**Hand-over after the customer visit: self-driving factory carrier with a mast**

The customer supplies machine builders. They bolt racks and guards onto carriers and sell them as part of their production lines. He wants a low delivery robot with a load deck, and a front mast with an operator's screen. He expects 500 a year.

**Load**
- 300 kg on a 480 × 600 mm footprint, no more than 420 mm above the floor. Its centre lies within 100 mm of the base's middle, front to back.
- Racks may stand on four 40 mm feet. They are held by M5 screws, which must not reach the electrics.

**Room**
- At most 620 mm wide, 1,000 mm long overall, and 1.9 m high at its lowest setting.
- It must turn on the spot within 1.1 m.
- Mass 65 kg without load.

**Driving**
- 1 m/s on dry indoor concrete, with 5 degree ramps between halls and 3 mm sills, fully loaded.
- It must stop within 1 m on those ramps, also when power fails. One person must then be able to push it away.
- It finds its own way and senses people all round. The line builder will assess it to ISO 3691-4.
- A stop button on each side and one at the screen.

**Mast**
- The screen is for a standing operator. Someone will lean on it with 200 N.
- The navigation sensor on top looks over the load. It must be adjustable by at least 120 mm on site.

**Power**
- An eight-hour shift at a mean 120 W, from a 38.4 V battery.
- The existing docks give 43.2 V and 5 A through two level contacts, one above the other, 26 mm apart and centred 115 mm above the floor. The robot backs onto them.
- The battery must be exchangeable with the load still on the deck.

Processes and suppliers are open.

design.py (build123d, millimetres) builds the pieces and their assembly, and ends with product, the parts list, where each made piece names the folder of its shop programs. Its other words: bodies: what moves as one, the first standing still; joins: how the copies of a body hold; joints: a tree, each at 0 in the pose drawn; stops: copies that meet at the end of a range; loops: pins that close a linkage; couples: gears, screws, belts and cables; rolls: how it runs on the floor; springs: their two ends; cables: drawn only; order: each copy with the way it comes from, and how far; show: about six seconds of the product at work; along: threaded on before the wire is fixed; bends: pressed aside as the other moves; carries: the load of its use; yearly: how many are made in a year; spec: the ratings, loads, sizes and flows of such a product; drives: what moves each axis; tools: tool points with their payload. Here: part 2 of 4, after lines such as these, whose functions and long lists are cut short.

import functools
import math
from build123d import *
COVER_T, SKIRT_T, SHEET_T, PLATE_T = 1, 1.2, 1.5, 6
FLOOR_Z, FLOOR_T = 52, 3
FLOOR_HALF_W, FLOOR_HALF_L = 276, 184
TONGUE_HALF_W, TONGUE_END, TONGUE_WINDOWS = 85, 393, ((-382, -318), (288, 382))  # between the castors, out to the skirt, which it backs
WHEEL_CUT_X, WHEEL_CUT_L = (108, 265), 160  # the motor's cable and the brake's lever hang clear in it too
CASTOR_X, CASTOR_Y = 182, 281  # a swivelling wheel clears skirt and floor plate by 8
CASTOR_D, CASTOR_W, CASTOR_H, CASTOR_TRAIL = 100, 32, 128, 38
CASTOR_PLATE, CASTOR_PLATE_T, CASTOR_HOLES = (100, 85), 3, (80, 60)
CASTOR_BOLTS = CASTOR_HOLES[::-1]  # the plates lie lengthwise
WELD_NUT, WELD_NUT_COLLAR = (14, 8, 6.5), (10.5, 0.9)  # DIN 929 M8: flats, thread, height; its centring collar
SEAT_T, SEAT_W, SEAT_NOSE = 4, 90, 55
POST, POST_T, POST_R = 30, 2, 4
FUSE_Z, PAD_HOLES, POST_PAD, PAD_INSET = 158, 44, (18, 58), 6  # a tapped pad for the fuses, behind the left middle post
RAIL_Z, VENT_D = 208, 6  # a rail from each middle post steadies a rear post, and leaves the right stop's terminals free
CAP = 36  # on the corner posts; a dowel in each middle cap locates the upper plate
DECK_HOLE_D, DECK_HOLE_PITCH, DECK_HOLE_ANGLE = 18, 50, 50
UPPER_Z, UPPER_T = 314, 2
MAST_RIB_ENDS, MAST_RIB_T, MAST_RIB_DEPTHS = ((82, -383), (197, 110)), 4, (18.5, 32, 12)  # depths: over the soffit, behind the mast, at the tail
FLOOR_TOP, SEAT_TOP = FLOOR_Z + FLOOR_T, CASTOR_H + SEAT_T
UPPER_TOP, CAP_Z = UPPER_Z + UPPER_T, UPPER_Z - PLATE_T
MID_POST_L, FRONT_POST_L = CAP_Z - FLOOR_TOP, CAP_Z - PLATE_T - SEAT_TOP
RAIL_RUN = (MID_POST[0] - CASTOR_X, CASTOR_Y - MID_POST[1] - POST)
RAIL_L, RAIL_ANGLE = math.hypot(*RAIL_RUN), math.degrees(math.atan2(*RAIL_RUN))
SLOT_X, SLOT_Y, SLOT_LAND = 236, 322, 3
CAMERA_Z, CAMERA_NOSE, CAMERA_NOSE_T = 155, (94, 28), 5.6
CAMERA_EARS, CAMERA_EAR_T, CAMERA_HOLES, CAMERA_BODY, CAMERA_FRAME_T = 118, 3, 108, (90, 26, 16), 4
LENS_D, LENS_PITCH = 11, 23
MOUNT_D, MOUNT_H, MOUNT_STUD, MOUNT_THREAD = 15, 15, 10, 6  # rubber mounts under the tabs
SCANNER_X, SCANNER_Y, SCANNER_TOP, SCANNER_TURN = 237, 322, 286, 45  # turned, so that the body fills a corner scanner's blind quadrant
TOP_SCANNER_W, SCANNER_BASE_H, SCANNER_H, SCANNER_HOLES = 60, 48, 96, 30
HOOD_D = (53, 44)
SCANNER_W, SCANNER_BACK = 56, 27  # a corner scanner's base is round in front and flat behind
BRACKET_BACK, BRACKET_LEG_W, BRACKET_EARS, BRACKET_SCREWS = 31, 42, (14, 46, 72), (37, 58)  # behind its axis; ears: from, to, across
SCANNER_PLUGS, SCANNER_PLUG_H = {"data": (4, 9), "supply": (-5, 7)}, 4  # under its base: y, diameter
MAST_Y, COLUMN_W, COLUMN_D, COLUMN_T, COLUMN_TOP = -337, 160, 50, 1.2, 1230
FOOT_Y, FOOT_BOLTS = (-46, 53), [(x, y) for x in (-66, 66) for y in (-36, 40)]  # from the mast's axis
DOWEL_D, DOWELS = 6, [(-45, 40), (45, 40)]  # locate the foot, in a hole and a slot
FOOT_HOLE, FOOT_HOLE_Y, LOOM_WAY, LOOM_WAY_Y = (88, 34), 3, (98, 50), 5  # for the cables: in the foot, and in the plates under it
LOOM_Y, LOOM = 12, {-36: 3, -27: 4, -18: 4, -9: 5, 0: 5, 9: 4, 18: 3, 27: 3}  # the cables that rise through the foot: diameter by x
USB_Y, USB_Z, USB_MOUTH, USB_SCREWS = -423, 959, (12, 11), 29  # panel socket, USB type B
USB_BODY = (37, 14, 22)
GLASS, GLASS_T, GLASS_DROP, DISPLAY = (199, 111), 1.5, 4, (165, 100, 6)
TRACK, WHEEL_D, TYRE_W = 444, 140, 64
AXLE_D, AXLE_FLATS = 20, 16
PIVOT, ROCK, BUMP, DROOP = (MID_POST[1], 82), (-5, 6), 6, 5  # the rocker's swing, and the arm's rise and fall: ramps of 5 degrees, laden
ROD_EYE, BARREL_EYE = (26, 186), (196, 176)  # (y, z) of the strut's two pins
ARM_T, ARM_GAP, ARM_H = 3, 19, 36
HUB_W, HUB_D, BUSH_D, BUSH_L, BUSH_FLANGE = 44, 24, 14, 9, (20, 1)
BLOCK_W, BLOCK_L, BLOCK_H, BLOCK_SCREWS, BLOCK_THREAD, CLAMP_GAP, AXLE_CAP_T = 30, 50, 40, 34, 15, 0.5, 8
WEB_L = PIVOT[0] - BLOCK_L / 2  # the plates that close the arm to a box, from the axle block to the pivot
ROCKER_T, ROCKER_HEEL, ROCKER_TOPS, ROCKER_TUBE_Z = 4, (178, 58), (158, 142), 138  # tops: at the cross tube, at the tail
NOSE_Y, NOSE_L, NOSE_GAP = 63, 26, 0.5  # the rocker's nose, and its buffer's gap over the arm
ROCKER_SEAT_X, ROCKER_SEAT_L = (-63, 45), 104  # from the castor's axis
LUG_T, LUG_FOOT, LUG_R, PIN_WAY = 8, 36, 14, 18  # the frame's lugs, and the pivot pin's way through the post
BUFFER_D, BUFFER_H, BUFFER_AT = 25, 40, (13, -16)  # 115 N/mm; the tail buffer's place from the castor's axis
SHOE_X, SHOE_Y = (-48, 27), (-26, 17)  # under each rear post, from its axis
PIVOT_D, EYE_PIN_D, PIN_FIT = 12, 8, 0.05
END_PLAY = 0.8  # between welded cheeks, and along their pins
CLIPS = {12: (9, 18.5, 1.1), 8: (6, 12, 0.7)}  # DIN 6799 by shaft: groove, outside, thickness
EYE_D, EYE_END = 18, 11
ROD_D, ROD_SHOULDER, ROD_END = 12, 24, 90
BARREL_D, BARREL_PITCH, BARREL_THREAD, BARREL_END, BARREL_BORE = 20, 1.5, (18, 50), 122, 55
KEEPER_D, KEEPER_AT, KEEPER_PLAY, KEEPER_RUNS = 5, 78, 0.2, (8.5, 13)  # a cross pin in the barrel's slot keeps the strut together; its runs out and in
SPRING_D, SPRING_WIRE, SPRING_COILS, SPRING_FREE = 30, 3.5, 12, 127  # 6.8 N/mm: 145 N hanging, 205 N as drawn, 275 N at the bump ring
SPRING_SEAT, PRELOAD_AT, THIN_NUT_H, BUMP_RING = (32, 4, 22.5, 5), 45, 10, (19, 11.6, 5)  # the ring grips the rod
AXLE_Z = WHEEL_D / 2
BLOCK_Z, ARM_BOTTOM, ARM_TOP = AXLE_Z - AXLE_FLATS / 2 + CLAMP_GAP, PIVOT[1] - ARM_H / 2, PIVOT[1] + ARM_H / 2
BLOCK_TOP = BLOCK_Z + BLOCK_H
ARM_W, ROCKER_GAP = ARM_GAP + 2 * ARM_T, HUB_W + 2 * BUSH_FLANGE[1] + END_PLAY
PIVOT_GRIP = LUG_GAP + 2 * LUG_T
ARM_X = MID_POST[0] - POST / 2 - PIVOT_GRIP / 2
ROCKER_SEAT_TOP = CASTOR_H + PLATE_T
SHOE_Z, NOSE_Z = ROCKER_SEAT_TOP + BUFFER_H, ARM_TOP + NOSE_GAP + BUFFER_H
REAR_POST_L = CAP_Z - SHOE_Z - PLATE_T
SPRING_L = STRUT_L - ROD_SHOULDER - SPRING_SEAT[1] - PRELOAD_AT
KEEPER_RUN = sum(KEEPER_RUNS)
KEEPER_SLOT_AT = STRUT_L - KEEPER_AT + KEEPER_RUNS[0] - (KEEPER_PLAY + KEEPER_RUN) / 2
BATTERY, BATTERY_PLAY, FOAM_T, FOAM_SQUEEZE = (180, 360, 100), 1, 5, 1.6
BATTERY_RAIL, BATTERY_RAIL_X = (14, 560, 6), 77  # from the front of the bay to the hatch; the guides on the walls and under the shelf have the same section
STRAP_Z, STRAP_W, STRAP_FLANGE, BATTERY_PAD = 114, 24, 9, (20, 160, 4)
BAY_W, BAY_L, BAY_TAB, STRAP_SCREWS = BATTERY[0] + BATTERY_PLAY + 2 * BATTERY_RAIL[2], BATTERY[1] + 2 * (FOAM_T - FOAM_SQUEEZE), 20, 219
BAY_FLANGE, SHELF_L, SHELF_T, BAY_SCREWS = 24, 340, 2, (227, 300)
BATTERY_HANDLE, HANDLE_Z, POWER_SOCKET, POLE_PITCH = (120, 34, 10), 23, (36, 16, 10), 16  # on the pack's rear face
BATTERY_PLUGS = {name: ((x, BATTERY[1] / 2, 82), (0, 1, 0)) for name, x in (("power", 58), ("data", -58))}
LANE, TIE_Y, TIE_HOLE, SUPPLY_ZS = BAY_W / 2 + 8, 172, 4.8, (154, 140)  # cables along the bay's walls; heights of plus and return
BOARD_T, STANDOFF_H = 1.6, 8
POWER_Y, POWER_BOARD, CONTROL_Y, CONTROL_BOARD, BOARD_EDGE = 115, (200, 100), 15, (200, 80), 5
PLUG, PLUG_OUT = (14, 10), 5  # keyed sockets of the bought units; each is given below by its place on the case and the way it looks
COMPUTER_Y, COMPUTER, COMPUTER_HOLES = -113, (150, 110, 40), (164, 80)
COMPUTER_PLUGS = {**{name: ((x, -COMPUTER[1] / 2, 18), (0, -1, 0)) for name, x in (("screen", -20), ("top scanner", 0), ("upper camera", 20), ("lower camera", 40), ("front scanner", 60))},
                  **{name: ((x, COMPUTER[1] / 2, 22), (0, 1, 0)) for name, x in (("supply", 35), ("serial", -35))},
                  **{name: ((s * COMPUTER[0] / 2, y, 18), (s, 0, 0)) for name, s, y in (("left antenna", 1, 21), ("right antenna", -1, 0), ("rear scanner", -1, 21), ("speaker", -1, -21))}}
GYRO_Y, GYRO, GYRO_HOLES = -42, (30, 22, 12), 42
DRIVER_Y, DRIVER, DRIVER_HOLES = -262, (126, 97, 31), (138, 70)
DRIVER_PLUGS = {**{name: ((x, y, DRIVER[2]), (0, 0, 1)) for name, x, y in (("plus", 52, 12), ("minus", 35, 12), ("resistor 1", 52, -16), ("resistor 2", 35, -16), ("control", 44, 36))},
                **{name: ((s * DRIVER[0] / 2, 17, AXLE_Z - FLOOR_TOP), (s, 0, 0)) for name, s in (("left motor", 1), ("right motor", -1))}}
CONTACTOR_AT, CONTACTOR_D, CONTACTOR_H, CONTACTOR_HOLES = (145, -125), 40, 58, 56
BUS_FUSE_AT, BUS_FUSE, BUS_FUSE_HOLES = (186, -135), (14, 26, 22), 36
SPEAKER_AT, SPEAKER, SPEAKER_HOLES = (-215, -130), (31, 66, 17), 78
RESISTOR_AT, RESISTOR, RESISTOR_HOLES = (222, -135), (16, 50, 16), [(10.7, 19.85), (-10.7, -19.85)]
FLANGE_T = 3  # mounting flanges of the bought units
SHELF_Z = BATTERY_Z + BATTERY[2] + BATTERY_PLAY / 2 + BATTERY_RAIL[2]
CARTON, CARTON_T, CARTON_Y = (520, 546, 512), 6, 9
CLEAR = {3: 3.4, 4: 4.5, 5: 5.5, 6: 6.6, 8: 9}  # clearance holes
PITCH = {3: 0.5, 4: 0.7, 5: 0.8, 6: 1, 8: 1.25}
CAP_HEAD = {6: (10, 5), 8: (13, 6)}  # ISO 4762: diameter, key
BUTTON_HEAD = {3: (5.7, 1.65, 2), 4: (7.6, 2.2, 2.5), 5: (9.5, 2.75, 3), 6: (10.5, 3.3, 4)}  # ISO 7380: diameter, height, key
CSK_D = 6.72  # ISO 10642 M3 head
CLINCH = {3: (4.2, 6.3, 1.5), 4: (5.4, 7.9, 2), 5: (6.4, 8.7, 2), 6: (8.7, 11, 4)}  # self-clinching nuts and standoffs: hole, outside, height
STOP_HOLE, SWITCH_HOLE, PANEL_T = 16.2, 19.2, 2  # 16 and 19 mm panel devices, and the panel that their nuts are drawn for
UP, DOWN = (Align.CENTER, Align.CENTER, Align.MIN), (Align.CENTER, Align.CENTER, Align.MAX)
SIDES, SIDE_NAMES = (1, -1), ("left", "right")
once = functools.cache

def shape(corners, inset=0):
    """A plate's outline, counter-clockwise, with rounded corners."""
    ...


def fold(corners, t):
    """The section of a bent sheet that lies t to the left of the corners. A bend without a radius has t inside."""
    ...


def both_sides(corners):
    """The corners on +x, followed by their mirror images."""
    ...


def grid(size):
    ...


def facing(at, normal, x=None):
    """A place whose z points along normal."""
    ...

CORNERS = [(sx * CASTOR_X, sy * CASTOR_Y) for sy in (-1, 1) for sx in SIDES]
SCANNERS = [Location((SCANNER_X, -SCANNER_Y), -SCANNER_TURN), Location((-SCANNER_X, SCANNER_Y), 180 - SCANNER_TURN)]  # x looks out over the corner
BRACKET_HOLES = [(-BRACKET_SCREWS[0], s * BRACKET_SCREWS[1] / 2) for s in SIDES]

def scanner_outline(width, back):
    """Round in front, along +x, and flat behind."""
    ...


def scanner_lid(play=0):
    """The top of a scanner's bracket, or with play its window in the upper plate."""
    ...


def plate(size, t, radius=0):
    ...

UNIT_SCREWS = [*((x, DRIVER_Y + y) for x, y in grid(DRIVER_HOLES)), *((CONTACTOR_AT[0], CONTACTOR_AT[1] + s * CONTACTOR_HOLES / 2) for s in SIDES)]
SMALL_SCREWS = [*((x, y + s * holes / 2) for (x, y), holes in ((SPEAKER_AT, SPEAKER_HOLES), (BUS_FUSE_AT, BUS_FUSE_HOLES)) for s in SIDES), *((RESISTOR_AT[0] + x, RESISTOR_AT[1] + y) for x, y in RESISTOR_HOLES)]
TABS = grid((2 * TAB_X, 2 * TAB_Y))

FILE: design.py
@once
def make_floor_plate():
    front, rear = ([(TONGUE_HALF_W, y, 5), (TONGUE_HALF_W, math.copysign(FLOOR_HALF_L, y), 30), (FLOOR_HALF_W, math.copysign(FLOOR_HALF_L, y), 8)] for y in (-TONGUE_END, TONGUE_END))
    with BuildPart() as floor:
        with BuildSketch():
            add(shape(both_sides([*front, *reversed(rear)])))
            with GridLocations(sum(WHEEL_CUT_X), 0, 2, 1):
                RectangleRounded(WHEEL_CUT_X[1] - WHEEL_CUT_X[0], WHEEL_CUT_L, 8, mode=Mode.SUBTRACT)
            for start, end in TONGUE_WINDOWS:
                with Locations((0, (start + end) / 2)):
                    RectangleRounded(2 * TONGUE_HALF_W - 30, end - start, 20, mode=Mode.SUBTRACT)
            with Locations(*((0, y) for y in (-120, 0, 120))):  # under the battery
                RectangleRounded(130, 104, 15, mode=Mode.SUBTRACT)
            with Locations((-150, -132)):
                RectangleRounded(80, 64, 12, mode=Mode.SUBTRACT)
            with Locations((0, (FLOOR_HALF_L + TONGUE_WINDOWS[1][0]) / 2)):
                RectangleRounded(100, 76, 20, mode=Mode.SUBTRACT)
            with Locations((0, DRIVER_Y)):  # air for the driver
                RectangleRounded(100, 60, 10, mode=Mode.SUBTRACT)
            with Locations(SPEAKER_AT), GridLocations(0, 9, 1, 6):  # the speaker's grille
                SlotOverall(22, 4, mode=Mode.SUBTRACT)
            for d, spots in ((3, SMALL_SCREWS), (CLINCH[4][0], UNIT_SCREWS), (CLEAR[4], TABS)):
                with Locations(*spots):
                    Circle(d / 2, mode=Mode.SUBTRACT)
        extrude(amount=FLOOR_T)
    return floor.part


@once
def make_castor_seat():
    web = CASTOR_Y - FLOOR_HALF_L + SEAT_T
    with BuildPart() as seat:
        with BuildSketch(Plane.YZ):
            add(fold([(web, FLOOR_TOP - CASTOR_H), (web, SEAT_T), (-SEAT_NOSE, SEAT_T)], SEAT_T))
        extrude(amount=SEAT_W / 2, both=True)
        fillet(seat.edges().filter_by(Axis.Z).group_by(Axis.Y)[0], 8)
        with GridLocations(*CASTOR_BOLTS, 2, 2):
            Hole(WELD_NUT_COLLAR[0] / 2)
        Hole(3)  # vents the post
        with BuildSketch(Plane.XZ):
            with Locations((0, (FLOOR_TOP - CASTOR_H) / 2 - 2)):
                SlotOverall(SEAT_W - 44, 30)
        extrude(amount=-2 * web, mode=Mode.SUBTRACT)
    return seat.part


def post(length):
    with BuildPart() as tube:
        with BuildSketch():
            RectangleRounded(POST, POST, POST_R)
            RectangleRounded(POST - 2 * POST_T, POST - 2 * POST_T, POST_R - POST_T, mode=Mode.SUBTRACT)
        extrude(amount=length)
    return tube.part


@once
def make_front_post():
    return post(FRONT_POST_L)


@once
def make_rear_post():
    return post(REAR_POST_L)


@once
def make_mid_post():
    with BuildPart() as tube:
        add(post(MID_POST_L))
        with Locations((0, 0, PIVOT[1] - FLOOR_TOP)):
            Cylinder(PIN_WAY / 2, 2 * POST, rotation=(0, 90, 0), mode=Mode.SUBTRACT)
    return tube.part


@once
def make_side_rail():
    """Mitred at both ends, between a middle and a rear post."""
    mitre = Plane.XY.rotated((0, RAIL_ANGLE, 0))
    with BuildPart() as rail:
        with Locations((0, 0, -POST)):
            add(post(RAIL_L + 2 * POST))
        split(bisect_by=mitre)
        split(bisect_by=mitre.offset(RAIL_RUN[1]), keep=Keep.BOTTOM)
        with Locations(facing((-POST / 2, 0, RAIL_L / 2), (-1, 0, 0))):
            Hole(VENT_D / 2, POST / 2)
    return rail.part


@once
def make_post_shoe():
    """Closes a rear post, stands on the rocker's tail buffer and carries the strut's lugs. Origin on the post's axis; +x is outboard."""
    with BuildPart() as shoe:
        with BuildSketch():
            with Locations((sum(SHOE_X) / 2, sum(SHOE_Y) / 2)):
                RectangleRounded(SHOE_X[1] - SHOE_X[0], SHOE_Y[1] - SHOE_Y[0], 3)
            Circle(VENT_D / 2, mode=Mode.SUBTRACT)
        extrude(amount=PLATE_T)
    return shoe.part


@once
def make_post_pad():
    with BuildPart() as pad:
        with BuildSketch():
            RectangleRounded(*POST_PAD, 3)
            with GridLocations(0, PAD_HOLES, 1, 2):
                Circle(4 / 2, mode=Mode.SUBTRACT)
        extrude(amount=PLATE_T)
    return pad.part


@once
def make_corner_cap():
    with BuildPart() as cap:
        with BuildSketch():
            RectangleRounded(CAP, CAP, 4)
            Circle(6 / 2, mode=Mode.SUBTRACT)
        extrude(amount=PLATE_T)
    return cap.part


@once
def make_mid_cap():
    with BuildPart() as cap:
        with BuildSketch():
            add(shape([(DECK_HOLE_PITCH / 2 + 14, 0, 11), (0, 34, 24), (-DECK_HOLE_PITCH / 2 - 14, 0, 11), (0, -34, 24)]))
            Circle(DOWEL_D / 2, mode=Mode.SUBTRACT)
            with GridLocations(DECK_HOLE_PITCH, 0, 2, 1):
                Circle(6 / 2, mode=Mode.SUBTRACT)
        extrude(amount=PLATE_T)
    return cap.part


EAR_EDGE = [(-BRACKET_BACK - 1, s * BRACKET_EARS[2] / 2, 4) for s in (-1, 1)]  # of the plate under a bracket's ears, in the scanner's frame


@once
def make_scanner_seat():
    """Welded under the upper plate for the rear scanner's bracket, and notched round the post's cap."""
    cap, half, back = (SCANNERS[0].inverse() * Pos(*CORNERS[0])).position, BRACKET_EARS[2] / 2, -BRACKET_EARS[1] - 10
    notch = cap.X + (CAP + 2) / math.sqrt(2)
    with BuildPart() as seat:
        with BuildSketch():
            add(shape([*EAR_EDGE, (back, half, 4), (back, cap.Y + notch - back, 4), (notch, cap.Y, 5), (back, cap.Y - notch + back, 4), (back, -half, 4)]))
            with Locations(*BRACKET_HOLES):
                Circle(4 / 2, mode=Mode.SUBTRACT)
        extrude(amount=PLATE_T)
    return seat.part


def in_mast(spots):
    """Spots (x, y, ...) of the front scanner's frame, from the mast's axis."""
    return [(*tuple((Pos(0, -MAST_Y) * SCANNERS[0] * Pos(x, y)).position)[:2], *rest) for x, y, *rest in spots]


@once
def make_mast_seat():
    """Welded under the upper plate; carries the mast across to the two front posts, and on the left the front scanner's bracket."""
    end, post_y = CASTOR_X + CAP / 2, -CASTOR_Y - MAST_Y
    corners = both_sides([(COLUMN_W / 2 + 12, FOOT_Y[0] - 2, 6), (COLUMN_W / 2 + 30, post_y - 37, 15), (end, post_y - CAP / 2, 10), (end, post_y + CAP / 2, 6)])
    heel, toe = in_mast(EAR_EDGE)
    corners[2:4] = heel, toe, (toe[0] + toe[1] - post_y - CAP / 2, post_y + CAP / 2, 4)
    with BuildPart() as seat:
        with BuildSketch():
            add(shape(corners))
            with Locations((0, LOOM_WAY_Y)):
                RectangleRounded(*LOOM_WAY, 10, mode=Mode.SUBTRACT)
            with Locations((0, post_y)), GridLocations(2 * CASTOR_X, 0, 2, 1):
                Circle(CLEAR[6] / 2, mode=Mode.SUBTRACT)
            with Locations(*FOOT_BOLTS):
                Circle(6 / 2, mode=Mode.SUBTRACT)
            with Locations(*DOWELS):
                Circle(DOWEL_D / 2, mode=Mode.SUBTRACT)
            with Locations(*in_mast(BRACKET_HOLES)):
                Circle(4 / 2, mode=Mode.SUBTRACT)
        extrude(amount=PLATE_T)
    return seat.part


@once
def make_mast_rib():
    """Takes the mast's fore-and-aft moment back to a middle post. Its top edge lies on the x axis."""
    (front, full, tail), length = MAST_RIB_DEPTHS, math.dist(*MAST_RIB_ENDS)
    start, end = (y for _, y in MAST_RIB_ENDS)
    step, seat = ((y - start) * length / (end - start) for y in (SLOT_LAND + 5 - SLOT_Y, CAP / 2 + 2 - CASTOR_Y))
    with BuildPart() as rib_plate:
        with BuildSketch():
            add(shape([(0, -PLATE_T), (0, -front, 3), (step - 2, -front, 6), (step + 14, -full, 6), (seat + 15, -full), (length, -tail, 3), (length, 0), (seat, 0), (seat, -PLATE_T)]))
        extrude(amount=MAST_RIB_T / 2, both=True)
    return rib_plate.part


@once
def make_scanner_bracket():
    """Origin under the scanner, which is shimmed level in it on the bench. It hangs by two ears and closes its own window in the upper plate; its leg stands in the blind quadrant."""
    t, top = UPPER_T, UPPER_TOP - (SCANNER_TOP - SCANNER_H)
    root = 3 * t - BRACKET_BACK
    shelf, lid = scanner_outline(SCANNER_W, -root), scanner_lid()
    with BuildPart() as bracket:
        with BuildSketch(Plane.XZ):
            add(fold([(root, top), (-BRACKET_BACK, top), (-BRACKET_BACK, -t), (root, -t)], t))
        extrude(amount=BRACKET_LEG_W / 2, both=True)
        with BuildSketch():
            add(shelf)
            Circle(10, mode=Mode.SUBTRACT)
            with GridLocations(SCANNER_HOLES, SCANNER_HOLES, 2, 2):
                Circle(CLEAR[4] / 2, mode=Mode.SUBTRACT)
        extrude(amount=-t)
        with BuildSketch(Plane.XY.offset(top)):
            add(lid)
            with Locations((root, 0)):  # room for the bend, with a relief at both ends
                Rectangle(BRACKET_EARS[1], BRACKET_LEG_W + 2 * t, align=(Align.MAX, Align.CENTER), mode=Mode.SUBTRACT)
            with Locations(*BRACKET_HOLES):
                Circle(CLEAR[4] / 2, mode=Mode.SUBTRACT)
        extrude(amount=-t)
    return bracket.part


# ---- Bogies. Cheeks and lugs are drawn in the side view: their x is the product's y, their y its z.
@once
def make_arm_cheek():
    nose, heel, tail, upright, top = 4 - BLOCK_L / 2, BLOCK_L / 2, PIVOT[0] + ARM_H / 2, ROD_EYE[0] + 11, ROD_EYE[1] + 14
    with BuildPart() as cheek:
        with BuildSketch():
            add(shape([(nose, BLOCK_TOP), (heel, BLOCK_TOP), (heel, ARM_BOTTOM), (tail, ARM_BOTTOM, 16), (tail, ARM_TOP, 16), (upright, ARM_TOP, 12), (upright, top, 8), (ROD_EYE[0] - 12, top, 8)]))
            with Locations(PIVOT):
                Circle(HUB_D / 2 + 0.1, mode=Mode.SUBTRACT)
            with Locations(ROD_EYE):
                Circle(EYE_PIN_D / 2, mode=Mode.SUBTRACT)
        extrude(amount=ARM_T)
    return cheek.part


@once
def make_arm_web():
    return plate((ARM_GAP, WEB_L), ARM_T)


@once
def make_arm_hub():
    with BuildPart() as hub:
        Cylinder(HUB_D / 2, HUB_W, align=UP)
        Hole(BUSH_D / 2)
        chamfer(hub.edges().filter_by(GeomType.CIRCLE), 0.5)
    return hub.part


@once
def make_axle_block():
    """The axle's upper flat bears on the floor of its slot. Its back closes the arm's box."""
    with BuildPart() as block:
        Box(BLOCK_W, BLOCK_L, BLOCK_H, align=UP)
        Box(BLOCK_W, AXLE_D + 0.2, AXLE_FLATS - CLAMP_GAP, align=UP, mode=Mode.SUBTRACT)
        with Locations(Rot(180, 0, 0)), GridLocations(0, BLOCK_SCREWS, 1, 2):
            Hole(6 / 2, BLOCK_THREAD)
            Hole((6 - PITCH[6]) / 2, BLOCK_THREAD + 3 * PITCH[6])
    return block.part


@once
def make_axle_cap():
    with BuildPart() as cap:
        with BuildSketch():
            RectangleRounded(BLOCK_W, BLOCK_L + 8, 5)
            with GridLocations(0, BLOCK_SCREWS, 1, 2):
                Circle(CLEAR[6] / 2, mode=Mode.SUBTRACT)
        extrude(amount=AXLE_CAP_T)
    return cap.part


@once
def make_rocker_cheek():
    """Reaches forward over the arm, and climbs backward over the castor's sweep, where its edge runs on into the seat's underside. Its heel ends the swing on the floor plate, and its back on the shoe."""
    (y, z), (high, low), front, tail = PIVOT, ROCKER_TOPS, CASTOR_Y - ROCKER_SEAT_L / 2, CASTOR_Y + CASTOR_BOLTS[1] / 2
    swing, tip, brow = math.radians(ROCK[1]), NOSE_Y - NOSE_L / 2, NOSE_Z + PLATE_T + 2
    back = [(at, z + (SHOE_Z - z - (at - y) * math.sin(swing)) / math.cos(swing), 20) for at in (CASTOR_Y, CASTOR_Y + SHOE_Y[0])]
    under = [(y - 12, z - 12, 14), ROCKER_HEEL, (front - 14, CASTOR_H, 20), (front, CASTOR_H), (front, ROCKER_SEAT_TOP), (tail, ROCKER_SEAT_TOP)]
    over = [(tail, low, 4), *back, (BARREL_EYE[0] - POST / 2 - 3, high, 10), (y + 4, z + 18, 10), (tip + NOSE_L, brow, 10), (tip, brow, 2), (tip, NOSE_Z - 3, 2), (NOSE_Y, NOSE_Z - 3, 10)]
    with BuildPart() as cheek:
        with BuildSketch():
            add(shape(under + over))
            with Locations(PIVOT):
                Circle(PIVOT_D / 2, mode=Mode.SUBTRACT)
            with Locations((BARREL_EYE[0], ROCKER_TUBE_Z)):  # vents and drains the cross tube
                Circle(8, mode=Mode.SUBTRACT)
            with Locations((y + 33, z + 17)):
                Circle(13, mode=Mode.SUBTRACT)
        extrude(amount=ROCKER_T)
    return cheek.part


@once
def make_rocker_nose():
    """Lies between the cheeks; the nose buffer hangs under it."""
    with BuildPart() as nose:
        add(plate((ROCKER_GAP, NOSE_L), PLATE_T))
        Hole(6 / 2)
    return nose.part


@once
def make_rocker_tube():
    """Joins the cheeks against twist."""
    return post(ROCKER_GAP)


@once
def make_rocker_seat():
    """Origin on the castor's axis; +x is outboard."""
    inner, outer = ROCKER_SEAT_X
    with BuildPart() as seat:
        with BuildSketch():
            with Locations(((inner + outer) / 2, 0)):
                RectangleRounded(outer - inner, ROCKER_SEAT_L, 6)
            with GridLocations(*CASTOR_BOLTS, 2, 2):
                Circle(WELD_NUT_COLLAR[0] / 2, mode=Mode.SUBTRACT)
            with Locations((ARM_X - CASTOR_X, 0)):
                SlotOverall(48, 28, rotation=90, mode=Mode.SUBTRACT)
            with Locations(BUFFER_AT):
                Circle(6 / 2, mode=Mode.SUBTRACT)
        extrude(amount=PLATE_T)
    return seat.part


@once
def make_strut_lug():
    """Reaches forward from the shoe, on whose edge its notch locates it."""
    (y, z), edge, top, radius = BARREL_EYE, CASTOR_Y + SHOE_Y[0], SHOE_Z + PLATE_T, 12
    with BuildPart() as lug:
        with BuildSketch():
            add(shape([(y - radius, z - radius, radius - 2), (edge, SHOE_Z - 4), (edge, top), (CASTOR_Y, top), (CASTOR_Y, z + radius, 4), (y - radius, z + radius, radius - 2)]))
            with Locations(BARREL_EYE):
                Circle(EYE_PIN_D / 2, mode=Mode.SUBTRACT)
        extrude(amount=ARM_T)
    return lug.part


@once
def make_pivot_lug():
    y, z = PIVOT
    with BuildPart() as lug:
        with BuildSketch():
            add(shape([(y - LUG_FOOT / 2, FLOOR_TOP), (y + LUG_FOOT / 2, FLOOR_TOP), (y + LUG_R, z + LUG_R, LUG_R - 2), (y - LUG_R, z + LUG_R, LUG_R - 2)]))
            with Locations(PIVOT):
                Circle(BUSH_D / 2, mode=Mode.SUBTRACT)
        extrude(amount=LUG_T)
    return lug.part


PIN_HEAD, PIN_END = (4, 3), 2.5  # head: over the shank, high; beyond the groove


def pin(d, grip):
    """Headed pin with a DIN 6799 groove; the head's underside is on z = 0."""
    groove, _, clip = CLIPS[d]
    with BuildPart() as piece:
        Cylinder((d + PIN_HEAD[0]) / 2, PIN_HEAD[1], align=DOWN)
        Cylinder((d - PIN_FIT) / 2, grip + END_PLAY + clip + 0.05 + PIN_END, align=UP)
        chamfer([piece.edges().sort_by(Axis.Z)[k] for k in (0, -1)], 0.6)
        with BuildSketch(Plane.XY.offset(grip + END_PLAY)):
            Circle(d)
            Circle(groove / 2, mode=Mode.SUBTRACT)
        extrude(amount=clip + 0.05, mode=Mode.SUBTRACT)
    return piece.part


@once
def make_pivot_pin():
    return pin(PIVOT_D, PIVOT_GRIP)


@once
def make_strut_pin():
    return pin(EYE_PIN_D, ARM_W)


@once
def make_strut_rod():
    with BuildPart() as rod:
        with Locations((0, 0, -EYE_END)):
            Cylinder(EYE_D / 2, EYE_END + ROD_SHOULDER, align=UP)
        Cylinder((ROD_D - PIN_FIT) / 2, ROD_END, align=UP)
        chamfer([rod.edges().sort_by(Axis.Z)[k] for k in (0, -1)], 1)
        Cylinder(EYE_PIN_D / 2, 2 * EYE_D, rotation=(0, 90, 0), mode=Mode.SUBTRACT)
        with Locations((0, 0, KEEPER_AT)):
            Cylinder(KEEPER_D / 2, 2 * ROD_D, rotation=(0, 90, 0), mode=Mode.SUBTRACT)
    return rod.part


@once
def make_strut_barrel():
    """Guides the rod and the spring. Spring and nuts go on over its eye, and the M20 x 1.5 thread is long enough to take the spring up from slack."""
    with BuildPart() as barrel:
        with Locations((0, 0, BARREL_THREAD[0])):
            Cylinder(BARREL_D / 2, BARREL_THREAD[1] - BARREL_THREAD[0], align=UP)
        chamfer(barrel.edges().sort_by(Axis.Z)[-1], 0.9)
        with Locations((0, 0, -EYE_END)):
            Cylinder(EYE_D / 2, EYE_END + BARREL_END, align=UP)
        with Locations((0, 0, BARREL_END)):
            Hole(ROD_D / 2, BARREL_BORE)
            Hole(ROD_D / 2 - 0.1, BARREL_BORE + 1)
        chamfer([*barrel.edges().group_by(Axis.Z)[-1], barrel.edges().sort_by(Axis.Z)[0]], 0.5)
        Cylinder(EYE_PIN_D / 2, 2 * EYE_D, rotation=(0, 90, 0), mode=Mode.SUBTRACT)
        with BuildSketch(Plane.YZ):
            with Locations((0, KEEPER_SLOT_AT)):
                SlotCenterToCenter(KEEPER_RUN, KEEPER_D + KEEPER_PLAY, rotation=90)
        extrude(amount=EYE_D, both=True, mode=Mode.SUBTRACT)
    return barrel.part


@once
def make_spring_seat():
    d, t, spigot_d, spigot = SPRING_SEAT
    with BuildPart() as seat:
        Cylinder(d / 2, t, align=UP)
        Cylinder(spigot_d / 2, t + spigot, align=UP)
        chamfer(seat.edges().sort_by(Axis.Z)[-1], 1)
        Hole(ROD_D / 2 + 0.1)
    return seat.part


def ring(outside, bore, length, z=0):
    with BuildPart() as piece:
        with BuildSketch(Plane.XY.offset(z)):
            Circle(outside / 2)
            Circle(bore / 2, mode=Mode.SUBTRACT)
        extrude(amount=length)
    return piece.part


@once
def make_spring():
    return ring(SPRING_D, SPRING_D - 2 * SPRING_WIRE, SPRING_L)


# ---- Battery and electronics bay
def board_holes(size):
    return [(k * (size[0] / 2 - BOARD_EDGE), s * (size[1] / 2 - BOARD_EDGE)) for k in (-1, 0, 1) for s in SIDES]


STANDOFFS = [(x, at + y) for at, size in ((POWER_Y, POWER_BOARD), (CONTROL_Y, CONTROL_BOARD)) for x, y in board_holes(size)]
CLINCH_NUTS = [*((x, COMPUTER_Y + y) for x, y in grid(COMPUTER_HOLES)), *((s * GYRO_HOLES / 2, GYRO_Y) for s in SIDES)]


@once
def make_bay_wall():
    """Welded along the floor plate as its stringer; its flange carries the shelf, and a tab at each end a strap."""
    height, half, strap = SHELF_Z - FLOOR_TOP, BAY_L / 2 - 2 * SHEET_T - 0.5, STRAP_Z - FLOOR_TOP
    with BuildPart() as wall:
        with BuildSketch(Plane.XZ):
            add(fold([(SHEET_T, 0), (SHEET_T, height - SHEET_T), (BAY_FLANGE, height - SHEET_T)], SHEET_T))
        extrude(amount=half, both=True)
        with BuildSketch(Plane.XY.offset(strap)):
            add(fold([(BAY_TAB, BAY_L / 2), (0, BAY_L / 2), (0, -BAY_L / 2), (BAY_TAB, -BAY_L / 2)], SHEET_T))
        extrude(amount=STRAP_W / 2, both=True)
        with BuildSketch(Plane.YZ):  # air for the battery, and the way of a drift to the pivot pin
            with Locations((0, height / 2)):
                with GridLocations(80, 0, 3, 1):
                    SlotOverall(80, 60, rotation=90)
                with GridLocations(2 * PIVOT[0], 0, 2, 1):
                    SlotOverall(84, 36, rotation=90)
            with Locations(*((s * TIE_Y, z - FLOOR_TOP) for s in SIDES for z in (AXLE_Z, *SUPPLY_ZS))):
                Circle(TIE_HOLE / 2)
        extrude(amount=2 * SHEET_T, both=True, mode=Mode.SUBTRACT)
        with Locations(((BAY_SCREWS[0] - BAY_W) / 2, 0)), GridLocations(0, BAY_SCREWS[1], 1, 2):
            Hole(CLINCH[4][0] / 2)
        with Locations(facing(((STRAP_SCREWS - BAY_W) / 2, 0, strap), (0, 1, 0))):
            Hole(CLINCH[4][0] / 2)
    return wall.part


@once
def make_shelf():
    with BuildPart() as shelf:
        with BuildSketch():
            RectangleRounded(BAY_W + 2 * BAY_FLANGE, SHELF_L, 5)
            with GridLocations(*BAY_SCREWS, 2, 2):
                Circle(CLEAR[4] / 2, mode=Mode.SUBTRACT)
            with Locations(*STANDOFFS, *CLINCH_NUTS):
                Circle(CLINCH[3][0] / 2, mode=Mode.SUBTRACT)
        extrude(amount=SHELF_T)
    return shelf.part


@once
def make_battery_strap():
    """A channel across one end of the bay; its back is on z = 0."""
    half = STRAP_W / 2
    with BuildPart() as strap:
        with BuildSketch(Plane.YZ):
            add(fold([(-half, STRAP_FLANGE), (-half, 0), (half, 0), (half, STRAP_FLANGE)], SHEET_T))
        extrude(amount=BAY_W / 2 + BAY_TAB, both=True)
        with GridLocations(STRAP_SCREWS, 0, 2, 1):
            Hole(CLEAR[4] / 2)
    return strap.part


@once
def make_battery_rail():
    return plate(BATTERY_RAIL[:2], BATTERY_RAIL[2], 3)


@once
def make_battery_guide():
    return plate((SHELF_L - 4, BATTERY_RAIL[0]), BATTERY_RAIL[2], 3)


@once
def make_battery_pad():
    return plate(BATTERY_PAD[:2], FOAM_T, BATTERY_PAD[2])


def board(size):
    with BuildPart() as piece:
        with BuildSketch():
            RectangleRounded(*size, 3)
            with Locations(*board_holes(size)):
                Circle(3.2 / 2, mode=Mode.SUBTRACT)
        extrude(amount=BOARD_T)
    return piece.part


@once
def make_power_board():
    return board(POWER_BOARD)


@once
def make_control_board():
    return board(CONTROL_BOARD)


# ---- Bought: hub motor. z points outboard from the middle of the tyre
ROTOR_D, MAGNET_RING_D, GAP_D, STATOR_D, STACK, STATOR_HUB_W = 120, 113, 108, 107, 52, 40
TEETH, POLES, ROTOR_W, LID_T = 27, 30, 66, 4
SLOT_RADII, TOOTH_W, SLOT_LINER, END_TURNS = (32, 51), 5.5, 0.2, 4.5  # the stator's slots taper, so that its teeth have parallel sides
BEARINGS = {"inner": (20, 42, 12, -37), "outer": (15, 32, 9, 24)}  # 6004-2RS and 6002-2RS: bore, outside, width, z
BRAKE_D, BRAKE_Z, BRAKE_DISC = 120, (-56.5, -38.5), (110, 2.5, -44)  # on the inboard side; disc: diameter, thickness, z
LEVER_R, LEVER, LEVER_SWING, ANCHOR_Z, BOWDEN_D = 72, (12, 6), 10, 42, 5  # the brake's hand release: its eye, width and thickness; the stop of its cable, above the axle
AXLE_END = ARM_X - BLOCK_W / 2 - TRACK / 2


@once
def make_tyre():
    with BuildPart() as tyre:
        Cylinder(WHEEL_D / 2, TYRE_W)
        fillet(tyre.edges().filter_by(GeomType.CIRCLE), 6)
        Hole(ROTOR_D / 2)
    return tyre.part


@once
def make_rotor_ring():
    return ring(ROTOR_D, MAGNET_RING_D, ROTOR_W, -ROTOR_W / 2)


@once
def make_rotor_magnets():
    with BuildPart() as magnets:
        with BuildSketch():
            Circle(MAGNET_RING_D / 2)
            Circle(GAP_D / 2, mode=Mode.SUBTRACT)
            with PolarLocations(GAP_D / 2, POLES):
                Rectangle(4.5, 1, mode=Mode.SUBTRACT)
        extrude(amount=STACK / 2, both=True)
    return magnets.part


def motor_lid(side, bearing):
    """A screwed cover with the seat of one bearing."""
    _, seat, width, z = BEARINGS[bearing]
    face = ROTOR_W / 2 + LID_T
    with BuildPart() as lid:
        with Locations(Rot(90 - 90 * side, 0, 0)):
            with Locations((0, 0, ROTOR_W / 2)):
                Cylinder(ROTOR_D / 2, LID_T, align=UP)
                Cylinder(MAGNET_RING_D / 2, 2, align=DOWN)
                Cylinder(seat / 2 + 5, ROTOR_W / 2 - min(abs(z), abs(z + width)), align=DOWN)
            with Locations((0, 0, face)):
                Cylinder(ROTOR_D / 2 - 10, 2, mode=Mode.SUBTRACT)
                Cylinder(seat / 2 + 7, 2, align=DOWN)
                with PolarLocations((ROTOR_D + MAGNET_RING_D) / 4 - 2, 6):  # cover screws
                    Cylinder(3, 1, align=UP)
        with Locations((0, 0, z)):
            Cylinder(seat / 2, width + 1 * (side > 0), align=UP, mode=Mode.SUBTRACT)
    return lid.part


@once
def make_inner_lid():
    return motor_lid(-1, "inner")


@once
def make_outer_lid():
    return motor_lid(1, "outer")


@once
def make_hub_cap():
    with BuildPart() as cap:
        with Locations((0, 0, ROTOR_W / 2 + LID_T)):
            Cylinder(23, 1.2, align=UP)
            Cylinder(15, 3.5, align=UP)
        fillet(cap.edges().sort_by(Axis.Z)[-1], 2)
        with Locations((0, 0, ROTOR_W / 2 + LID_T + 1.2)), PolarLocations(19.5, 4, 45):  # its screws
            Cylinder(2, 0.8, align=UP)
    return cap.part

def brake_disc(play=0):
    """Turns with the inner cover, between the brake's armature and its end plate."""
    (d, t, z), seat = BRAKE_DISC, BEARINGS["inner"][1]
    with BuildPart() as disc:
        add(ring(d + 2 * play, seat + 2 - 2 * play, t + 2 * play, z - play))
        add(ring(seat + 12 + 2 * play, seat + 2 - 2 * play, -ROTOR_W / 2 - LID_T - z, z))
    return disc.part


@once
def make_brake_disc():
    return brake_disc()


@once
def make_brake_body():
    """Keyed to the axle: coil, springs, armature and end plate."""
    with BuildPart() as brake:
        add(ring(BRAKE_D, AXLE_D, BRAKE_Z[1] - BRAKE_Z[0], BRAKE_Z[0]))
        chamfer(brake.edges().group_by(Axis.Z)[0].sort_by(SortBy.RADIUS)[-1], 1.5)
        add(brake_disc(0.2), mode=Mode.SUBTRACT)
    return brake.part


@once
def make_brake_lever():
    """Stands forward from the brake's rim, in the side view. Lifted, it turns the ball ramps that draw the armature off the disc."""
    width, t = LEVER
    with BuildPart() as lever:
        with BuildSketch():
            with Locations((-LEVER_R - BOWDEN_D, 0)):
                RectangleRounded(LEVER_R / 2, width, 4, align=(Align.MIN, Align.CENTER))
            Circle(BRAKE_D / 2, mode=Mode.SUBTRACT)
        extrude(amount=t / 2, both=True)
    return lever.part


@once
def make_brake_anchor():
    """On the brake's rim, above the lever; the cable's sheath ends in it."""
    width, t = LEVER
    with BuildPart() as anchor:
        with BuildSketch():
            with Locations((-LEVER_R - BOWDEN_D, ANCHOR_Z)):
                Rectangle(LEVER_R, t, align=(Align.MIN, Align.CENTER))
            Circle(BRAKE_D / 2, mode=Mode.SUBTRACT)
        extrude(amount=width / 2, both=True)
        with Locations(facing((-LEVER_R, ANCHOR_Z, 0), (0, 1, 0))):
            Hole(BOWDEN_D / 2 + 0.1)
    return anchor.part


@once
def make_bearing_ring(bearing, inner):
    bore, outside, width, z = BEARINGS[bearing]
    middle = bore + 0.32 * (outside - bore)
    return ring(middle, bore, width, z) if inner else ring(outside, middle + 0.1, width, z)


@once
def make_motor_axle():
    bore, _, width, z = BEARINGS["outer"]
    with BuildPart() as axle:
        with Locations((0, 0, AXLE_END)):
            Cylinder(AXLE_D / 2, z - AXLE_END, align=UP)
            with GridLocations(0, AXLE_FLATS + AXLE_D, 1, 2):
                Box(AXLE_D, AXLE_D, BLOCK_W + 0.1, align=UP, mode=Mode.SUBTRACT)
            Cylinder(4.5, -AXLE_END - STATOR_HUB_W / 2, align=UP, mode=Mode.SUBTRACT)  # the cable's way
        Cylinder(bore / 2, z + width, align=UP)
    return axle.part


def stator_slot(liner=0):
    """One slot on the x axis, inside its liner."""
    half = math.pi / TEETH
    ends = (SLOT_RADII[0] + liner, SLOT_RADII[1] - liner)
    side = [(r, r * math.tan(half) - (TOOTH_W / 2 + liner) / math.cos(half)) for r in ends]
    return shape([*((r, -w) for r, w in side), *side[::-1]])


@once
def make_stator():
    with BuildPart() as stator:
        with BuildSketch():
            Circle(STATOR_D / 2)
            with PolarLocations(0, TEETH):
                add(stator_slot(), mode=Mode.SUBTRACT)
            with PolarLocations(STATOR_D / 2, TEETH):
                Rectangle(6, 1.8, mode=Mode.SUBTRACT)
            with PolarLocations(19.5, 6):
                Circle(6, mode=Mode.SUBTRACT)
            Circle(AXLE_D / 2, mode=Mode.SUBTRACT)
        extrude(amount=STACK / 2, both=True)
        with Locations((0, 0, STACK / 2), (0, 0, -STACK / 2)):  # room for the bearings' seats and the encoder
            Cylinder(27.5, STACK - STATOR_HUB_W, mode=Mode.SUBTRACT)
    return stator.part


@once
def make_winding():
    with BuildPart() as winding:
        with BuildSketch():
            with PolarLocations(0, TEETH):
                add(stator_slot(SLOT_LINER))
        extrude(amount=STACK / 2, both=True)
        for z in (STACK / 2, -STACK / 2 - END_TURNS):
            with BuildSketch(Plane.XY.offset(z)):
                Circle(SLOT_RADII[1] + 0.5)
                Circle(SLOT_RADII[0] - 0.5, mode=Mode.SUBTRACT)
            extrude(amount=END_TURNS)
    return winding.part


@once
def make_encoder_board():
    """Hall sensors and the encoder's head."""
    return ring(54, AXLE_D, BOARD_T, -STATOR_HUB_W / 2 - BOARD_T)


@once
def make_encoder_ring():
    _, seat, width, z = BEARINGS["inner"]
    return ring(seat + 10, seat + 1, 2, z + width)


# ---- Bought: castor. The plate's top is on z = 0 and the wheel trails at -x
CASTOR_HUB, CASTOR_AXLE, FORK_T, RACE_D, RACE_H = 44, 10, 2.5, 64, 10
CASTOR_WHEEL = (-CASTOR_TRAIL, 0, CASTOR_D / 2 - CASTOR_H)


@once
def make_castor_plate():
    floor = CASTOR_PLATE_T + RACE_H + FORK_T
    with BuildPart() as top:
        with BuildSketch():
            RectangleRounded(*CASTOR_PLATE, 7.5)
            with GridLocations(*CASTOR_HOLES, 2, 2):
                Circle(CLEAR[8] / 2, mode=Mode.SUBTRACT)
        extrude(amount=-CASTOR_PLATE_T)
        with Locations((0, 0, -CASTOR_PLATE_T)):  # upper ball race
            Cone(0.46 * RACE_D, 0.36 * RACE_D, 0.45 * RACE_H, align=DOWN)
        Cylinder(CASTOR_AXLE / 2 + 1, floor + 0.2, align=DOWN)  # king pin, riveted under the fork
        with Locations((0, 0, -floor - 0.2)):
            Cone(6, 9, 3, align=DOWN)
    return top.part


@once
def make_castor_fork():
    top, (x, _, z) = -CASTOR_PLATE_T - RACE_H, CASTOR_WHEEL
    half = CASTOR_HUB / 2 + FORK_T
    with BuildPart() as fork:
        with BuildSketch(Plane.YZ):
            add(fold([(half, -CASTOR_H), (half, top), (-half, top), (-half, -CASTOR_H)], FORK_T))
        extrude(amount=CASTOR_D, both=True)
        with BuildSketch(Plane.XZ):
            add(shape([(RACE_D / 2, top), (-RACE_D / 2, top), (x - 17, z - 13, 10), (x + 6, z - 13, 10), (RACE_D / 2, top - RACE_H)]))
        extrude(amount=CASTOR_D, both=True, mode=Mode.INTERSECT)
        with Locations((0, 0, top)):  # lower ball race
            Cone(RACE_D / 2, 0.46 * RACE_D, RACE_H / 2, align=UP)
            Cylinder(CASTOR_AXLE / 2 + 1.1, 3 * RACE_H, mode=Mode.SUBTRACT)
        with Locations(CASTOR_WHEEL):
            Cylinder(CASTOR_AXLE / 2, 2 * half + 16, rotation=(90, 0, 0))
        for side in SIDES:  # bolt head and nut
            with BuildSketch(Plane((x, side * half, z), (1, 0, 0), (0, side, 0))):
                RegularPolygon(8, 6, major_radius=False)
            extrude(amount=6.5)
    return fork.part


@once
def make_castor_wheel():
    with BuildPart() as wheel:
        with Locations(Location(CASTOR_WHEEL, (90, 0, 0))):
            Cylinder(CASTOR_D / 2, CASTOR_W)
            fillet(wheel.edges().filter_by(GeomType.CIRCLE), 5)
            with Locations((0, 0, CASTOR_W / 2), (0, 0, -CASTOR_W / 2)):
                Cylinder(0.3 * CASTOR_D, CASTOR_W / 2, mode=Mode.SUBTRACT)
            Cylinder(11, CASTOR_HUB - 0.4)
            Cylinder(CASTOR_AXLE / 2 + 0.1, 2 * CASTOR_HUB, mode=Mode.SUBTRACT)
    return wheel.part


# ---- Bought: sensors and screen
SCANNER_THREAD = 8


def scanner_base(outline):
    with BuildPart() as base:
        extrude(outline, amount=SCANNER_BASE_H)
        with GridLocations(SCANNER_HOLES, SCANNER_HOLES, 2, 2):
            Cylinder(4 / 2, SCANNER_THREAD, align=UP, mode=Mode.SUBTRACT)
        for y, d in SCANNER_PLUGS.values():
            with Locations((0, y)):
                Cylinder(d / 2, SCANNER_PLUG_H, align=DOWN)
    return base.part


@once
def make_scanner_base():
    """It looks along +x; the blind quadrant is centred on its flat back."""
    return scanner_base(scanner_outline(SCANNER_W, SCANNER_BACK))


@once
def make_top_scanner_base():
    return scanner_base(RectangleRounded(TOP_SCANNER_W, TOP_SCANNER_W, 7))


@once
def make_scanner_hood():
    with BuildPart() as hood:
        with BuildSketch(Plane.XZ):
            lip = SCANNER_H - 8
            add(shape([(0, SCANNER_BASE_H), (HOOD_D[0] / 2, SCANNER_BASE_H), (HOOD_D[1] / 2, lip), (HOOD_D[1] / 2 + 1, lip), (HOOD_D[1] / 2 + 1, SCANNER_H, 3), (0, SCANNER_H)]))
        revolve(axis=Axis.Z)
    return hood.part


LENSES = [(k * LENS_PITCH, 0) for k in (-1, 0, 1)]


@once
def make_camera():
    """The front of its ears is on z = 0, and it looks along +z."""
    with BuildPart() as camera:
        with BuildSketch():
            SlotOverall(*CAMERA_NOSE)
        extrude(amount=CAMERA_NOSE_T)
        with BuildSketch():
            RectangleRounded(CAMERA_EARS, CAMERA_NOSE[1] + 4, 6)
        extrude(amount=-CAMERA_EAR_T)
        with BuildSketch(Plane.XY.offset(-CAMERA_EAR_T)):
            RectangleRounded(*CAMERA_BODY[:2], 4)
        extrude(amount=-CAMERA_BODY[2])
        with GridLocations(CAMERA_HOLES, 0, 2, 1):
            Hole(CLEAR[3] / 2)
        with Locations(*LENSES):
            Cylinder(LENS_D / 2, CAMERA_NOSE_T, align=UP, mode=Mode.SUBTRACT)
    return camera.part


@once
def make_camera_lens():
    with BuildPart() as lens:
        Cylinder(LENS_D / 2, CAMERA_NOSE_T - 0.4, align=UP)
    return lens.part


def snap_in(head, hole, panel, depth):
    """A sensor pushed into a panel from the front (z = 0), where its barb holds it."""
    body = hole / 2 - 0.1
    with BuildPart() as sensor:
        with BuildSketch(Plane.XZ):
            add(shape([(0, -depth), (body - 1, -depth), (body - 1, -panel - 5), (body + 0.5, -panel - 0.6), (body + 0.5, -panel), (body, -panel), (body, 0), (head / 2, 0), (head / 2 - 1, 1.2), (0, 1.2)]))
        revolve(axis=Axis.Z)
    return sensor.part


SONAR_L = 18


@once
def make_mast_sonar():
    return snap_in(23, SWITCH_HOLE, COLUMN_T, SONAR_L)


@once
def make_side_sonar():
    return snap_in(27, SWITCH_HOLE, COVER_T, SONAR_L)


@once
def make_dock_receiver():
    return snap_in(23, SWITCH_HOLE, SKIRT_T, SONAR_L)


@once
def make_service_socket():
    """Its face lies on the panel's back, z = 0."""
    with BuildPart() as socket:
        with BuildSketch():
            RectangleRounded(*USB_BODY[:2], 5)
        extrude(amount=-8)
        Box(USB_MOUTH[0] + 5, *USB_BODY[1:], align=DOWN)
        Box(*USB_MOUTH, COVER_T, align=UP)
        Box(8.5, 7.8, 2 * 8, mode=Mode.SUBTRACT)
        Box(5.6, 3.2, 8, align=DOWN)
        with GridLocations(USB_SCREWS, 0, 2, 1):
            Hole(3 / 2, 6)
    return socket.part


@once
def make_screen_glass():
    return plate(GLASS, GLASS_T, 3)


SCREEN_COMPUTER = (120, 70, 14)


@once
def make_screen_module():
    with BuildPart() as module:
        with BuildSketch():
            RectangleRounded(*DISPLAY[:2], 1.5)
        extrude(amount=-DISPLAY[2])
        with Locations((0, -4, -DISPLAY[2])):
            Box(*SCREEN_COMPUTER, align=DOWN)
    return module.part


ANTENNA, ANTENNA_Z = (22, 66, 8), 262


@once
def make_antenna():
    with BuildPart() as antenna:
        Box(*ANTENNA, align=UP)
        fillet(antenna.edges().filter_by(Axis.Y).group_by(Axis.Z)[-1], 6)
    return antenna.part


# ---- Bought: buttons and sockets. The panel's front is on z = 0
STOP_HEAD, START_HEAD, BUTTON_TRAVEL, BUTTON_THREAD, BUTTON_DEEP = (30, 14, 27), (24, 9, 22), 4, 9.5, 34  # heads: diameter, height, top
BUTTON_TABS = (8.8, 13.3)


@once
def make_button_body():
    with BuildPart() as body:
        Cylinder(10, 5, align=UP)
        fillet(body.edges().group_by(Axis.Z)[-1], 1.2)
        Cylinder(8, BUTTON_THREAD, align=DOWN)
        with Locations((0, 0, 5)):
            Cylinder(6.7, 2 * BUTTON_TRAVEL + 2, mode=Mode.SUBTRACT)
    return body.part


def button_head(d, height, top):
    with BuildPart() as head:
        with Locations((0, 0, top)):
            Cylinder(d / 2, height, align=DOWN)
        fillet(head.edges().group_by(Axis.Z)[-1], height / 2)
        fillet(head.edges().group_by(Axis.Z)[0], 1.5)
        with Locations((0, 0, 4.2)):
            Cylinder(6.55, top - 7, align=UP)
    return head.part


@once
def make_stop_head():
    return button_head(*STOP_HEAD)


@once
def make_start_head():
    return button_head(*START_HEAD)


@once
def make_button_nut():
    with BuildPart() as nut:
        with BuildSketch(Plane.XY.offset(-PANEL_T)):
            Circle(10)
            with PolarLocations(10, 12):
                Circle(1, mode=Mode.SUBTRACT)
            Circle(8, mode=Mode.SUBTRACT)
        extrude(amount=-4)
    return nut.part


@once
def make_button_contacts():
    with BuildPart() as contacts:
        with BuildSketch(Plane.XY.offset(-BUTTON_THREAD)):
            RectangleRounded(20, 20, 2)
        extrude(amount=-6)
        with Locations((0, 0, -BUTTON_THREAD - 6)), GridLocations(BUTTON_TABS[0], 0, 2, 1):
            Box(8.5, 17.8, BUTTON_DEEP - BUTTON_THREAD - 12, align=DOWN)
        with Locations((0, 0, -BUTTON_DEEP)), GridLocations(*BUTTON_TABS, 2, 2):
            Box(2.8, 0.5, 6, align=UP)
    return contacts.part


RELEASE_DEEP, RELEASE_KNOB, RELEASE_CONTACTS, RELEASE_PITCH = 45, (34, 9, 22), (26, 22, 14), 6  # knob: diameter, height, top
RELEASE_BARREL, RELEASE_STEM = (14.6, 11), 40
RELEASE_TRAVEL = round(LEVER_R * math.radians(LEVER_SWING), 1)


@once
def make_release_body():
    """Its barrel has two flats that key the contact block, and takes both sheaths in its end."""
    with BuildPart() as body:
        Cylinder(10, 5, align=UP)
        fillet(body.edges().group_by(Axis.Z)[-1], 1.2)
        Cylinder(8, BUTTON_THREAD, align=DOWN)
        with BuildSketch():
            SlotOverall(*RELEASE_BARREL)
        extrude(amount=-RELEASE_DEEP)
        Hole(4.1, RELEASE_DEEP)
        with BuildSketch(Plane.XY.offset(-RELEASE_DEEP)):
            SlotCenterToCenter(RELEASE_PITCH, BOWDEN_D + 0.2)
        extrude(amount=RELEASE_DEEP / 2, mode=Mode.SUBTRACT)
    return body.part


@once
def make_release_head():
    """Pulled, it draws both cables, and a quarter turn locks it."""
    d, height, top = RELEASE_KNOB
    with BuildPart() as head:
        with Locations((0, 0, top)):
            Cylinder(d / 2, height, align=DOWN)
            fillet(head.edges().filter_by(GeomType.CIRCLE), 3)
            Cylinder(4, top + RELEASE_STEM, align=DOWN)
    return head.part


@once
def make_release_contacts():
    with BuildPart() as contacts:
        with BuildSketch(Plane.XY.offset(-BUTTON_THREAD)):
            RectangleRounded(*RELEASE_CONTACTS[:2], 2)
            SlotOverall(*RELEASE_BARREL, mode=Mode.SUBTRACT)
        extrude(amount=-RELEASE_CONTACTS[2])
    return contacts.part


SWITCH_DEEP, SOCKET_DEEP, SOCKET_PINS = 37, 12, 7.6


@once
def make_switch_body():
    with BuildPart() as body:
        Cylinder(11, 2, align=UP)
        chamfer(body.edges().sort_by(Axis.Z)[-1], 0.8)
        Cylinder(9.5, 16, align=DOWN)
        Cylinder(8.5, SWITCH_DEEP - 7, align=DOWN)
        with Locations((0, 0, -SWITCH_DEEP)), GridLocations(4.75, 0, 3, 1):
            Box(0.5, 2.8, 7, align=UP)
        with Locations((0, 0, -3.1)):
            Cylinder(7.35, 9, align=UP, mode=Mode.SUBTRACT)
    return body.part


@once
def make_switch_button():
    with BuildPart() as button:
        with Locations((0, 0, -0.5)):
            Cylinder(7.25, 2.8, align=UP)
    return button.part


@once
def make_charge_socket():
    """GX16, two pins; its flange lies on the panel's back, z = 0."""
    with BuildPart() as socket:
        Cylinder(8, 11.5, align=UP)
        Cylinder(9.5, 2.5, align=DOWN)
        Cylinder(8, 7.5, align=DOWN)
        with Locations((0, 0, 1)):
            Cylinder(6.6, 11, align=UP, mode=Mode.SUBTRACT)
        with Locations((0, 0, -SOCKET_DEEP)), GridLocations(SOCKET_PINS, 0, 2, 1):
            Cylinder(1, 21.5, align=UP)
    return socket.part


# ---- Bought: electronics. Each stands on z = 0
def flanged_unit(size, holes, screw, fins=0, plugs=()):
    """A case on a mounting flange, with cooling fins along y and its sockets."""
    reach = [2 * max(abs(h[k]) for h in holes) + 3 * screw for k in (0, 1)]
    with BuildPart() as unit:
        with BuildSketch():
            RectangleRounded(max(reach[0], size[0]), max(reach[1], size[1]), 3)
            with Locations(*holes):
                Circle(CLEAR[screw] / 2, mode=Mode.SUBTRACT)
        extrude(amount=FLANGE_T)
        with BuildSketch():
            RectangleRounded(*size[:2], 3)
        extrude(amount=size[2])
        if fins:
            with Locations((0, 0, size[2])), GridLocations(7, 0, fins, 1):
                Box(4, size[1], 8, align=DOWN, mode=Mode.SUBTRACT)
        for plug in plugs:
            with Locations(facing(*plug)):
                Box(*PLUG, PLUG_OUT, align=UP)
    return unit.part


@once
def make_computer():
    return flanged_unit(COMPUTER, grid(COMPUTER_HOLES), 3, fins=19, plugs=COMPUTER_PLUGS.values())


@once
def make_driver():
    return flanged_unit(DRIVER, grid(DRIVER_HOLES), 4, fins=7, plugs=DRIVER_PLUGS.values())


@once
def make_gyroscope():
    return flanged_unit(GYRO, [(s * GYRO_HOLES / 2, 0) for s in SIDES], 3)


@once
def make_speaker():
    return flanged_unit(SPEAKER, [(0, s * SPEAKER_HOLES / 2) for s in SIDES], 3)


@once
def make_brake_resistor():
    with BuildPart() as resistor:
        Box(*RESISTOR, align=UP)
        chamfer(resistor.edges().filter_by(Axis.Y).group_by(Axis.Z)[-1], 3)
        with BuildSketch():
            with Locations(*RESISTOR_HOLES):
                RectangleRounded(8, 10, 2)
                Circle(3.2 / 2, mode=Mode.SUBTRACT)
        extrude(amount=FLANGE_T)
        with Locations(*((x, y, FLANGE_T) for x, y in RESISTOR_HOLES)):  # room for the screws' heads
            Cylinder(3.2, RESISTOR[2], align=UP, mode=Mode.SUBTRACT)
        with Locations((0, 0, RESISTOR[2] / 2)):
            Cylinder(1, RESISTOR[1] + 20, rotation=(90, 0, 0))
    return resistor.part


CONTACTOR_STUDS = 20


@once
def make_contactor():
    with BuildPart() as contactor:
        with BuildSketch():
            SlotOverall(CONTACTOR_HOLES + 14, 20)
            with GridLocations(CONTACTOR_HOLES, 0, 2, 1):
                Circle(CLEAR[4] / 2, mode=Mode.SUBTRACT)
        extrude(amount=FLANGE_T)
        Cylinder(CONTACTOR_D / 2, CONTACTOR_H - 6, align=UP)
        with GridLocations(CONTACTOR_STUDS, 0, 2, 1):
            Cylinder(5, CONTACTOR_H, align=UP)
    return contactor.part


FUSE, FUSE_WAYS = (40, 34, 17), 11


@once
def make_fuse_holder():
    """One input and two fused outputs, along its +x side."""
    with BuildPart() as holder:
        with BuildSketch():
            RectangleRounded(*POST_PAD, 3)
            with GridLocations(0, PAD_HOLES, 1, 2):
                Circle(CLEAR[4] / 2, mode=Mode.SUBTRACT)
        extrude(amount=FLANGE_T)
        with BuildSketch():
            RectangleRounded(*FUSE[:2], 3)
        extrude(amount=FUSE[2])
    return holder.part


@once
def make_precharge_fuse():
    return flanged_unit(BUS_FUSE, [(0, s * BUS_FUSE_HOLES / 2) for s in SIDES], 3)


@once
def make_battery():
    """A slide-in pack: handle, keyed power socket and the socket of its management board are on its rear face."""
    width, reach, bar = BATTERY_HANDLE
    with BuildPart() as battery:
        Box(*BATTERY, align=UP)
        fillet(battery.edges(), 3)
        with BuildSketch(Plane.XY.offset(HANDLE_Z)):
            with Locations((0, BATTERY[1] / 2)):
                RectangleRounded(width, 2 * reach, bar + 4)
                RectangleRounded(width - 2 * bar, 2 * (reach - bar), 4, mode=Mode.SUBTRACT)
        extrude(amount=bar / 2, both=True)
        for plug, size in (("power", POWER_SOCKET), ("data", (*PLUG, PLUG_OUT))):
            with Locations(facing(*BATTERY_PLUGS[plug])):
                Box(*size, align=UP)
    return battery.part


@once
def make_grommet(slot, t, grips=False):
    """Open, or split with a hole that grips each cable of the loom."""
    with BuildPart() as grommet:
        with BuildSketch(Plane.XY.offset(2)):
            SlotOverall(slot[0] + 5, slot[1] + 5)
            if grips:
                for x, d in LOOM.items():
                    with Locations((x, LOOM_Y - FOOT_HOLE_Y)):
                        Circle(d / 2, mode=Mode.SUBTRACT)
            else:
                SlotOverall(slot[0] - 4, slot[1] - 4, mode=Mode.SUBTRACT)
        extrude(amount=-t - 4)
        with BuildSketch():
            SlotOverall(slot[0] + 6, slot[1] + 6)
            SlotOverall(*slot, mode=Mode.SUBTRACT)
        extrude(amount=-t, mode=Mode.SUBTRACT)
    return grommet.part


@once
def make_cable_tie():
    """Push-mount tie on a wall's face, z = 0; its loop lies round a cable along x."""
    centre = LANE - BAY_W / 2 - SHEET_T
    with BuildPart() as tie:
        add(snap_in(10, TIE_HOLE, SHEET_T, 7))
        Box(4, 5, centre, align=UP)
        with Locations((0, 0, centre)):
            Cylinder(4.7, 4, rotation=(0, 90, 0))
            Cylinder(3.55, 4, rotation=(0, 90, 0), mode=Mode.SUBTRACT)
    return tie.part


@once
def make_skirt_mount():
    with BuildPart() as mount:
        Cylinder(MOUNT_D / 2, MOUNT_H, align=UP)
        Cylinder(4 / 2, MOUNT_H + MOUNT_STUD, align=UP)
        Cylinder(4 / 2, MOUNT_THREAD, align=UP, mode=Mode.SUBTRACT)
    return mount.part


@once
def make_carton():
    with BuildPart() as carton:
        Box(*CARTON, align=UP)
        with Locations((0, 0, CARTON_T)):
            Box(*(v - 2 * CARTON_T for v in CARTON), align=UP, mode=Mode.SUBTRACT)
            Box(1, CARTON[1] - 2 * CARTON_T, CARTON[2], align=UP, mode=Mode.SUBTRACT)  # between the top flaps
    return carton.part


# ---- Bought: fasteners and small parts
def screw(d, length, head, key, depth):
    """The head's section is given from the shank up; it bears on z = 0."""
    with BuildPart() as piece:
        with BuildSketch(Plane.XZ):
            tip = min(0.12 * d, 0.6)
            add(shape([(0, -length), (d / 2 - tip, -length), (d / 2, tip - length), *head, (0, head[-1][1])]))
        revolve(axis=Axis.Z)
        with BuildSketch(Plane.XY.offset(head[-1][1])):
            RegularPolygon(key / 2, 6, major_radius=False)
        extrude(amount=-depth, mode=Mode.SUBTRACT)
    return piece.part


@once
def make_cap_screw(d, length):
    head, key = CAP_HEAD[d]
    return screw(d, length, [(d / 2, 0), (head / 2, 0), (head / 2, 0.9 * d), (head / 2 - 0.09 * d, d)], key, 0.55 * d)


@once
def make_button_screw(d, length):
    head, height, key = BUTTON_HEAD[d]
    return screw(d, length, [(d / 2, 0), (head / 2, 0), (head / 2, 0.15 * height), (0.44 * head, 0.45 * height), (0.34 * head, 0.8 * height), (0.22 * head, height)], key, 0.6 * height)


@once
def make_countersunk_screw(length):
    return screw(3, length, [(1.5, 1.5 - CSK_D / 2), (CSK_D / 2, 0)], 2, 1.3)


@once
def make_nut(flats, bore, height, z=0):
    with BuildPart() as nut:
        with BuildSketch(Plane.XY.offset(z)):
            RegularPolygon(flats / 2, 6, major_radius=False)
        extrude(amount=height)
        Hole(bore / 2)
    return nut.part


@once
def make_locknut(d=4):
    flats, body, height = {3: (5.5, 2.4, 4), 4: (7, 3.2, 5)}[d]  # ISO 10511
    with BuildPart() as nut:
        with BuildSketch():
            RegularPolygon(flats / 2, 6, major_radius=False)
        extrude(amount=body)
        with Locations((0, 0, body)):
            Cone(0.47 * flats, 0.4 * flats, height - body, align=UP)
        Hole(d / 2)
    return nut.part
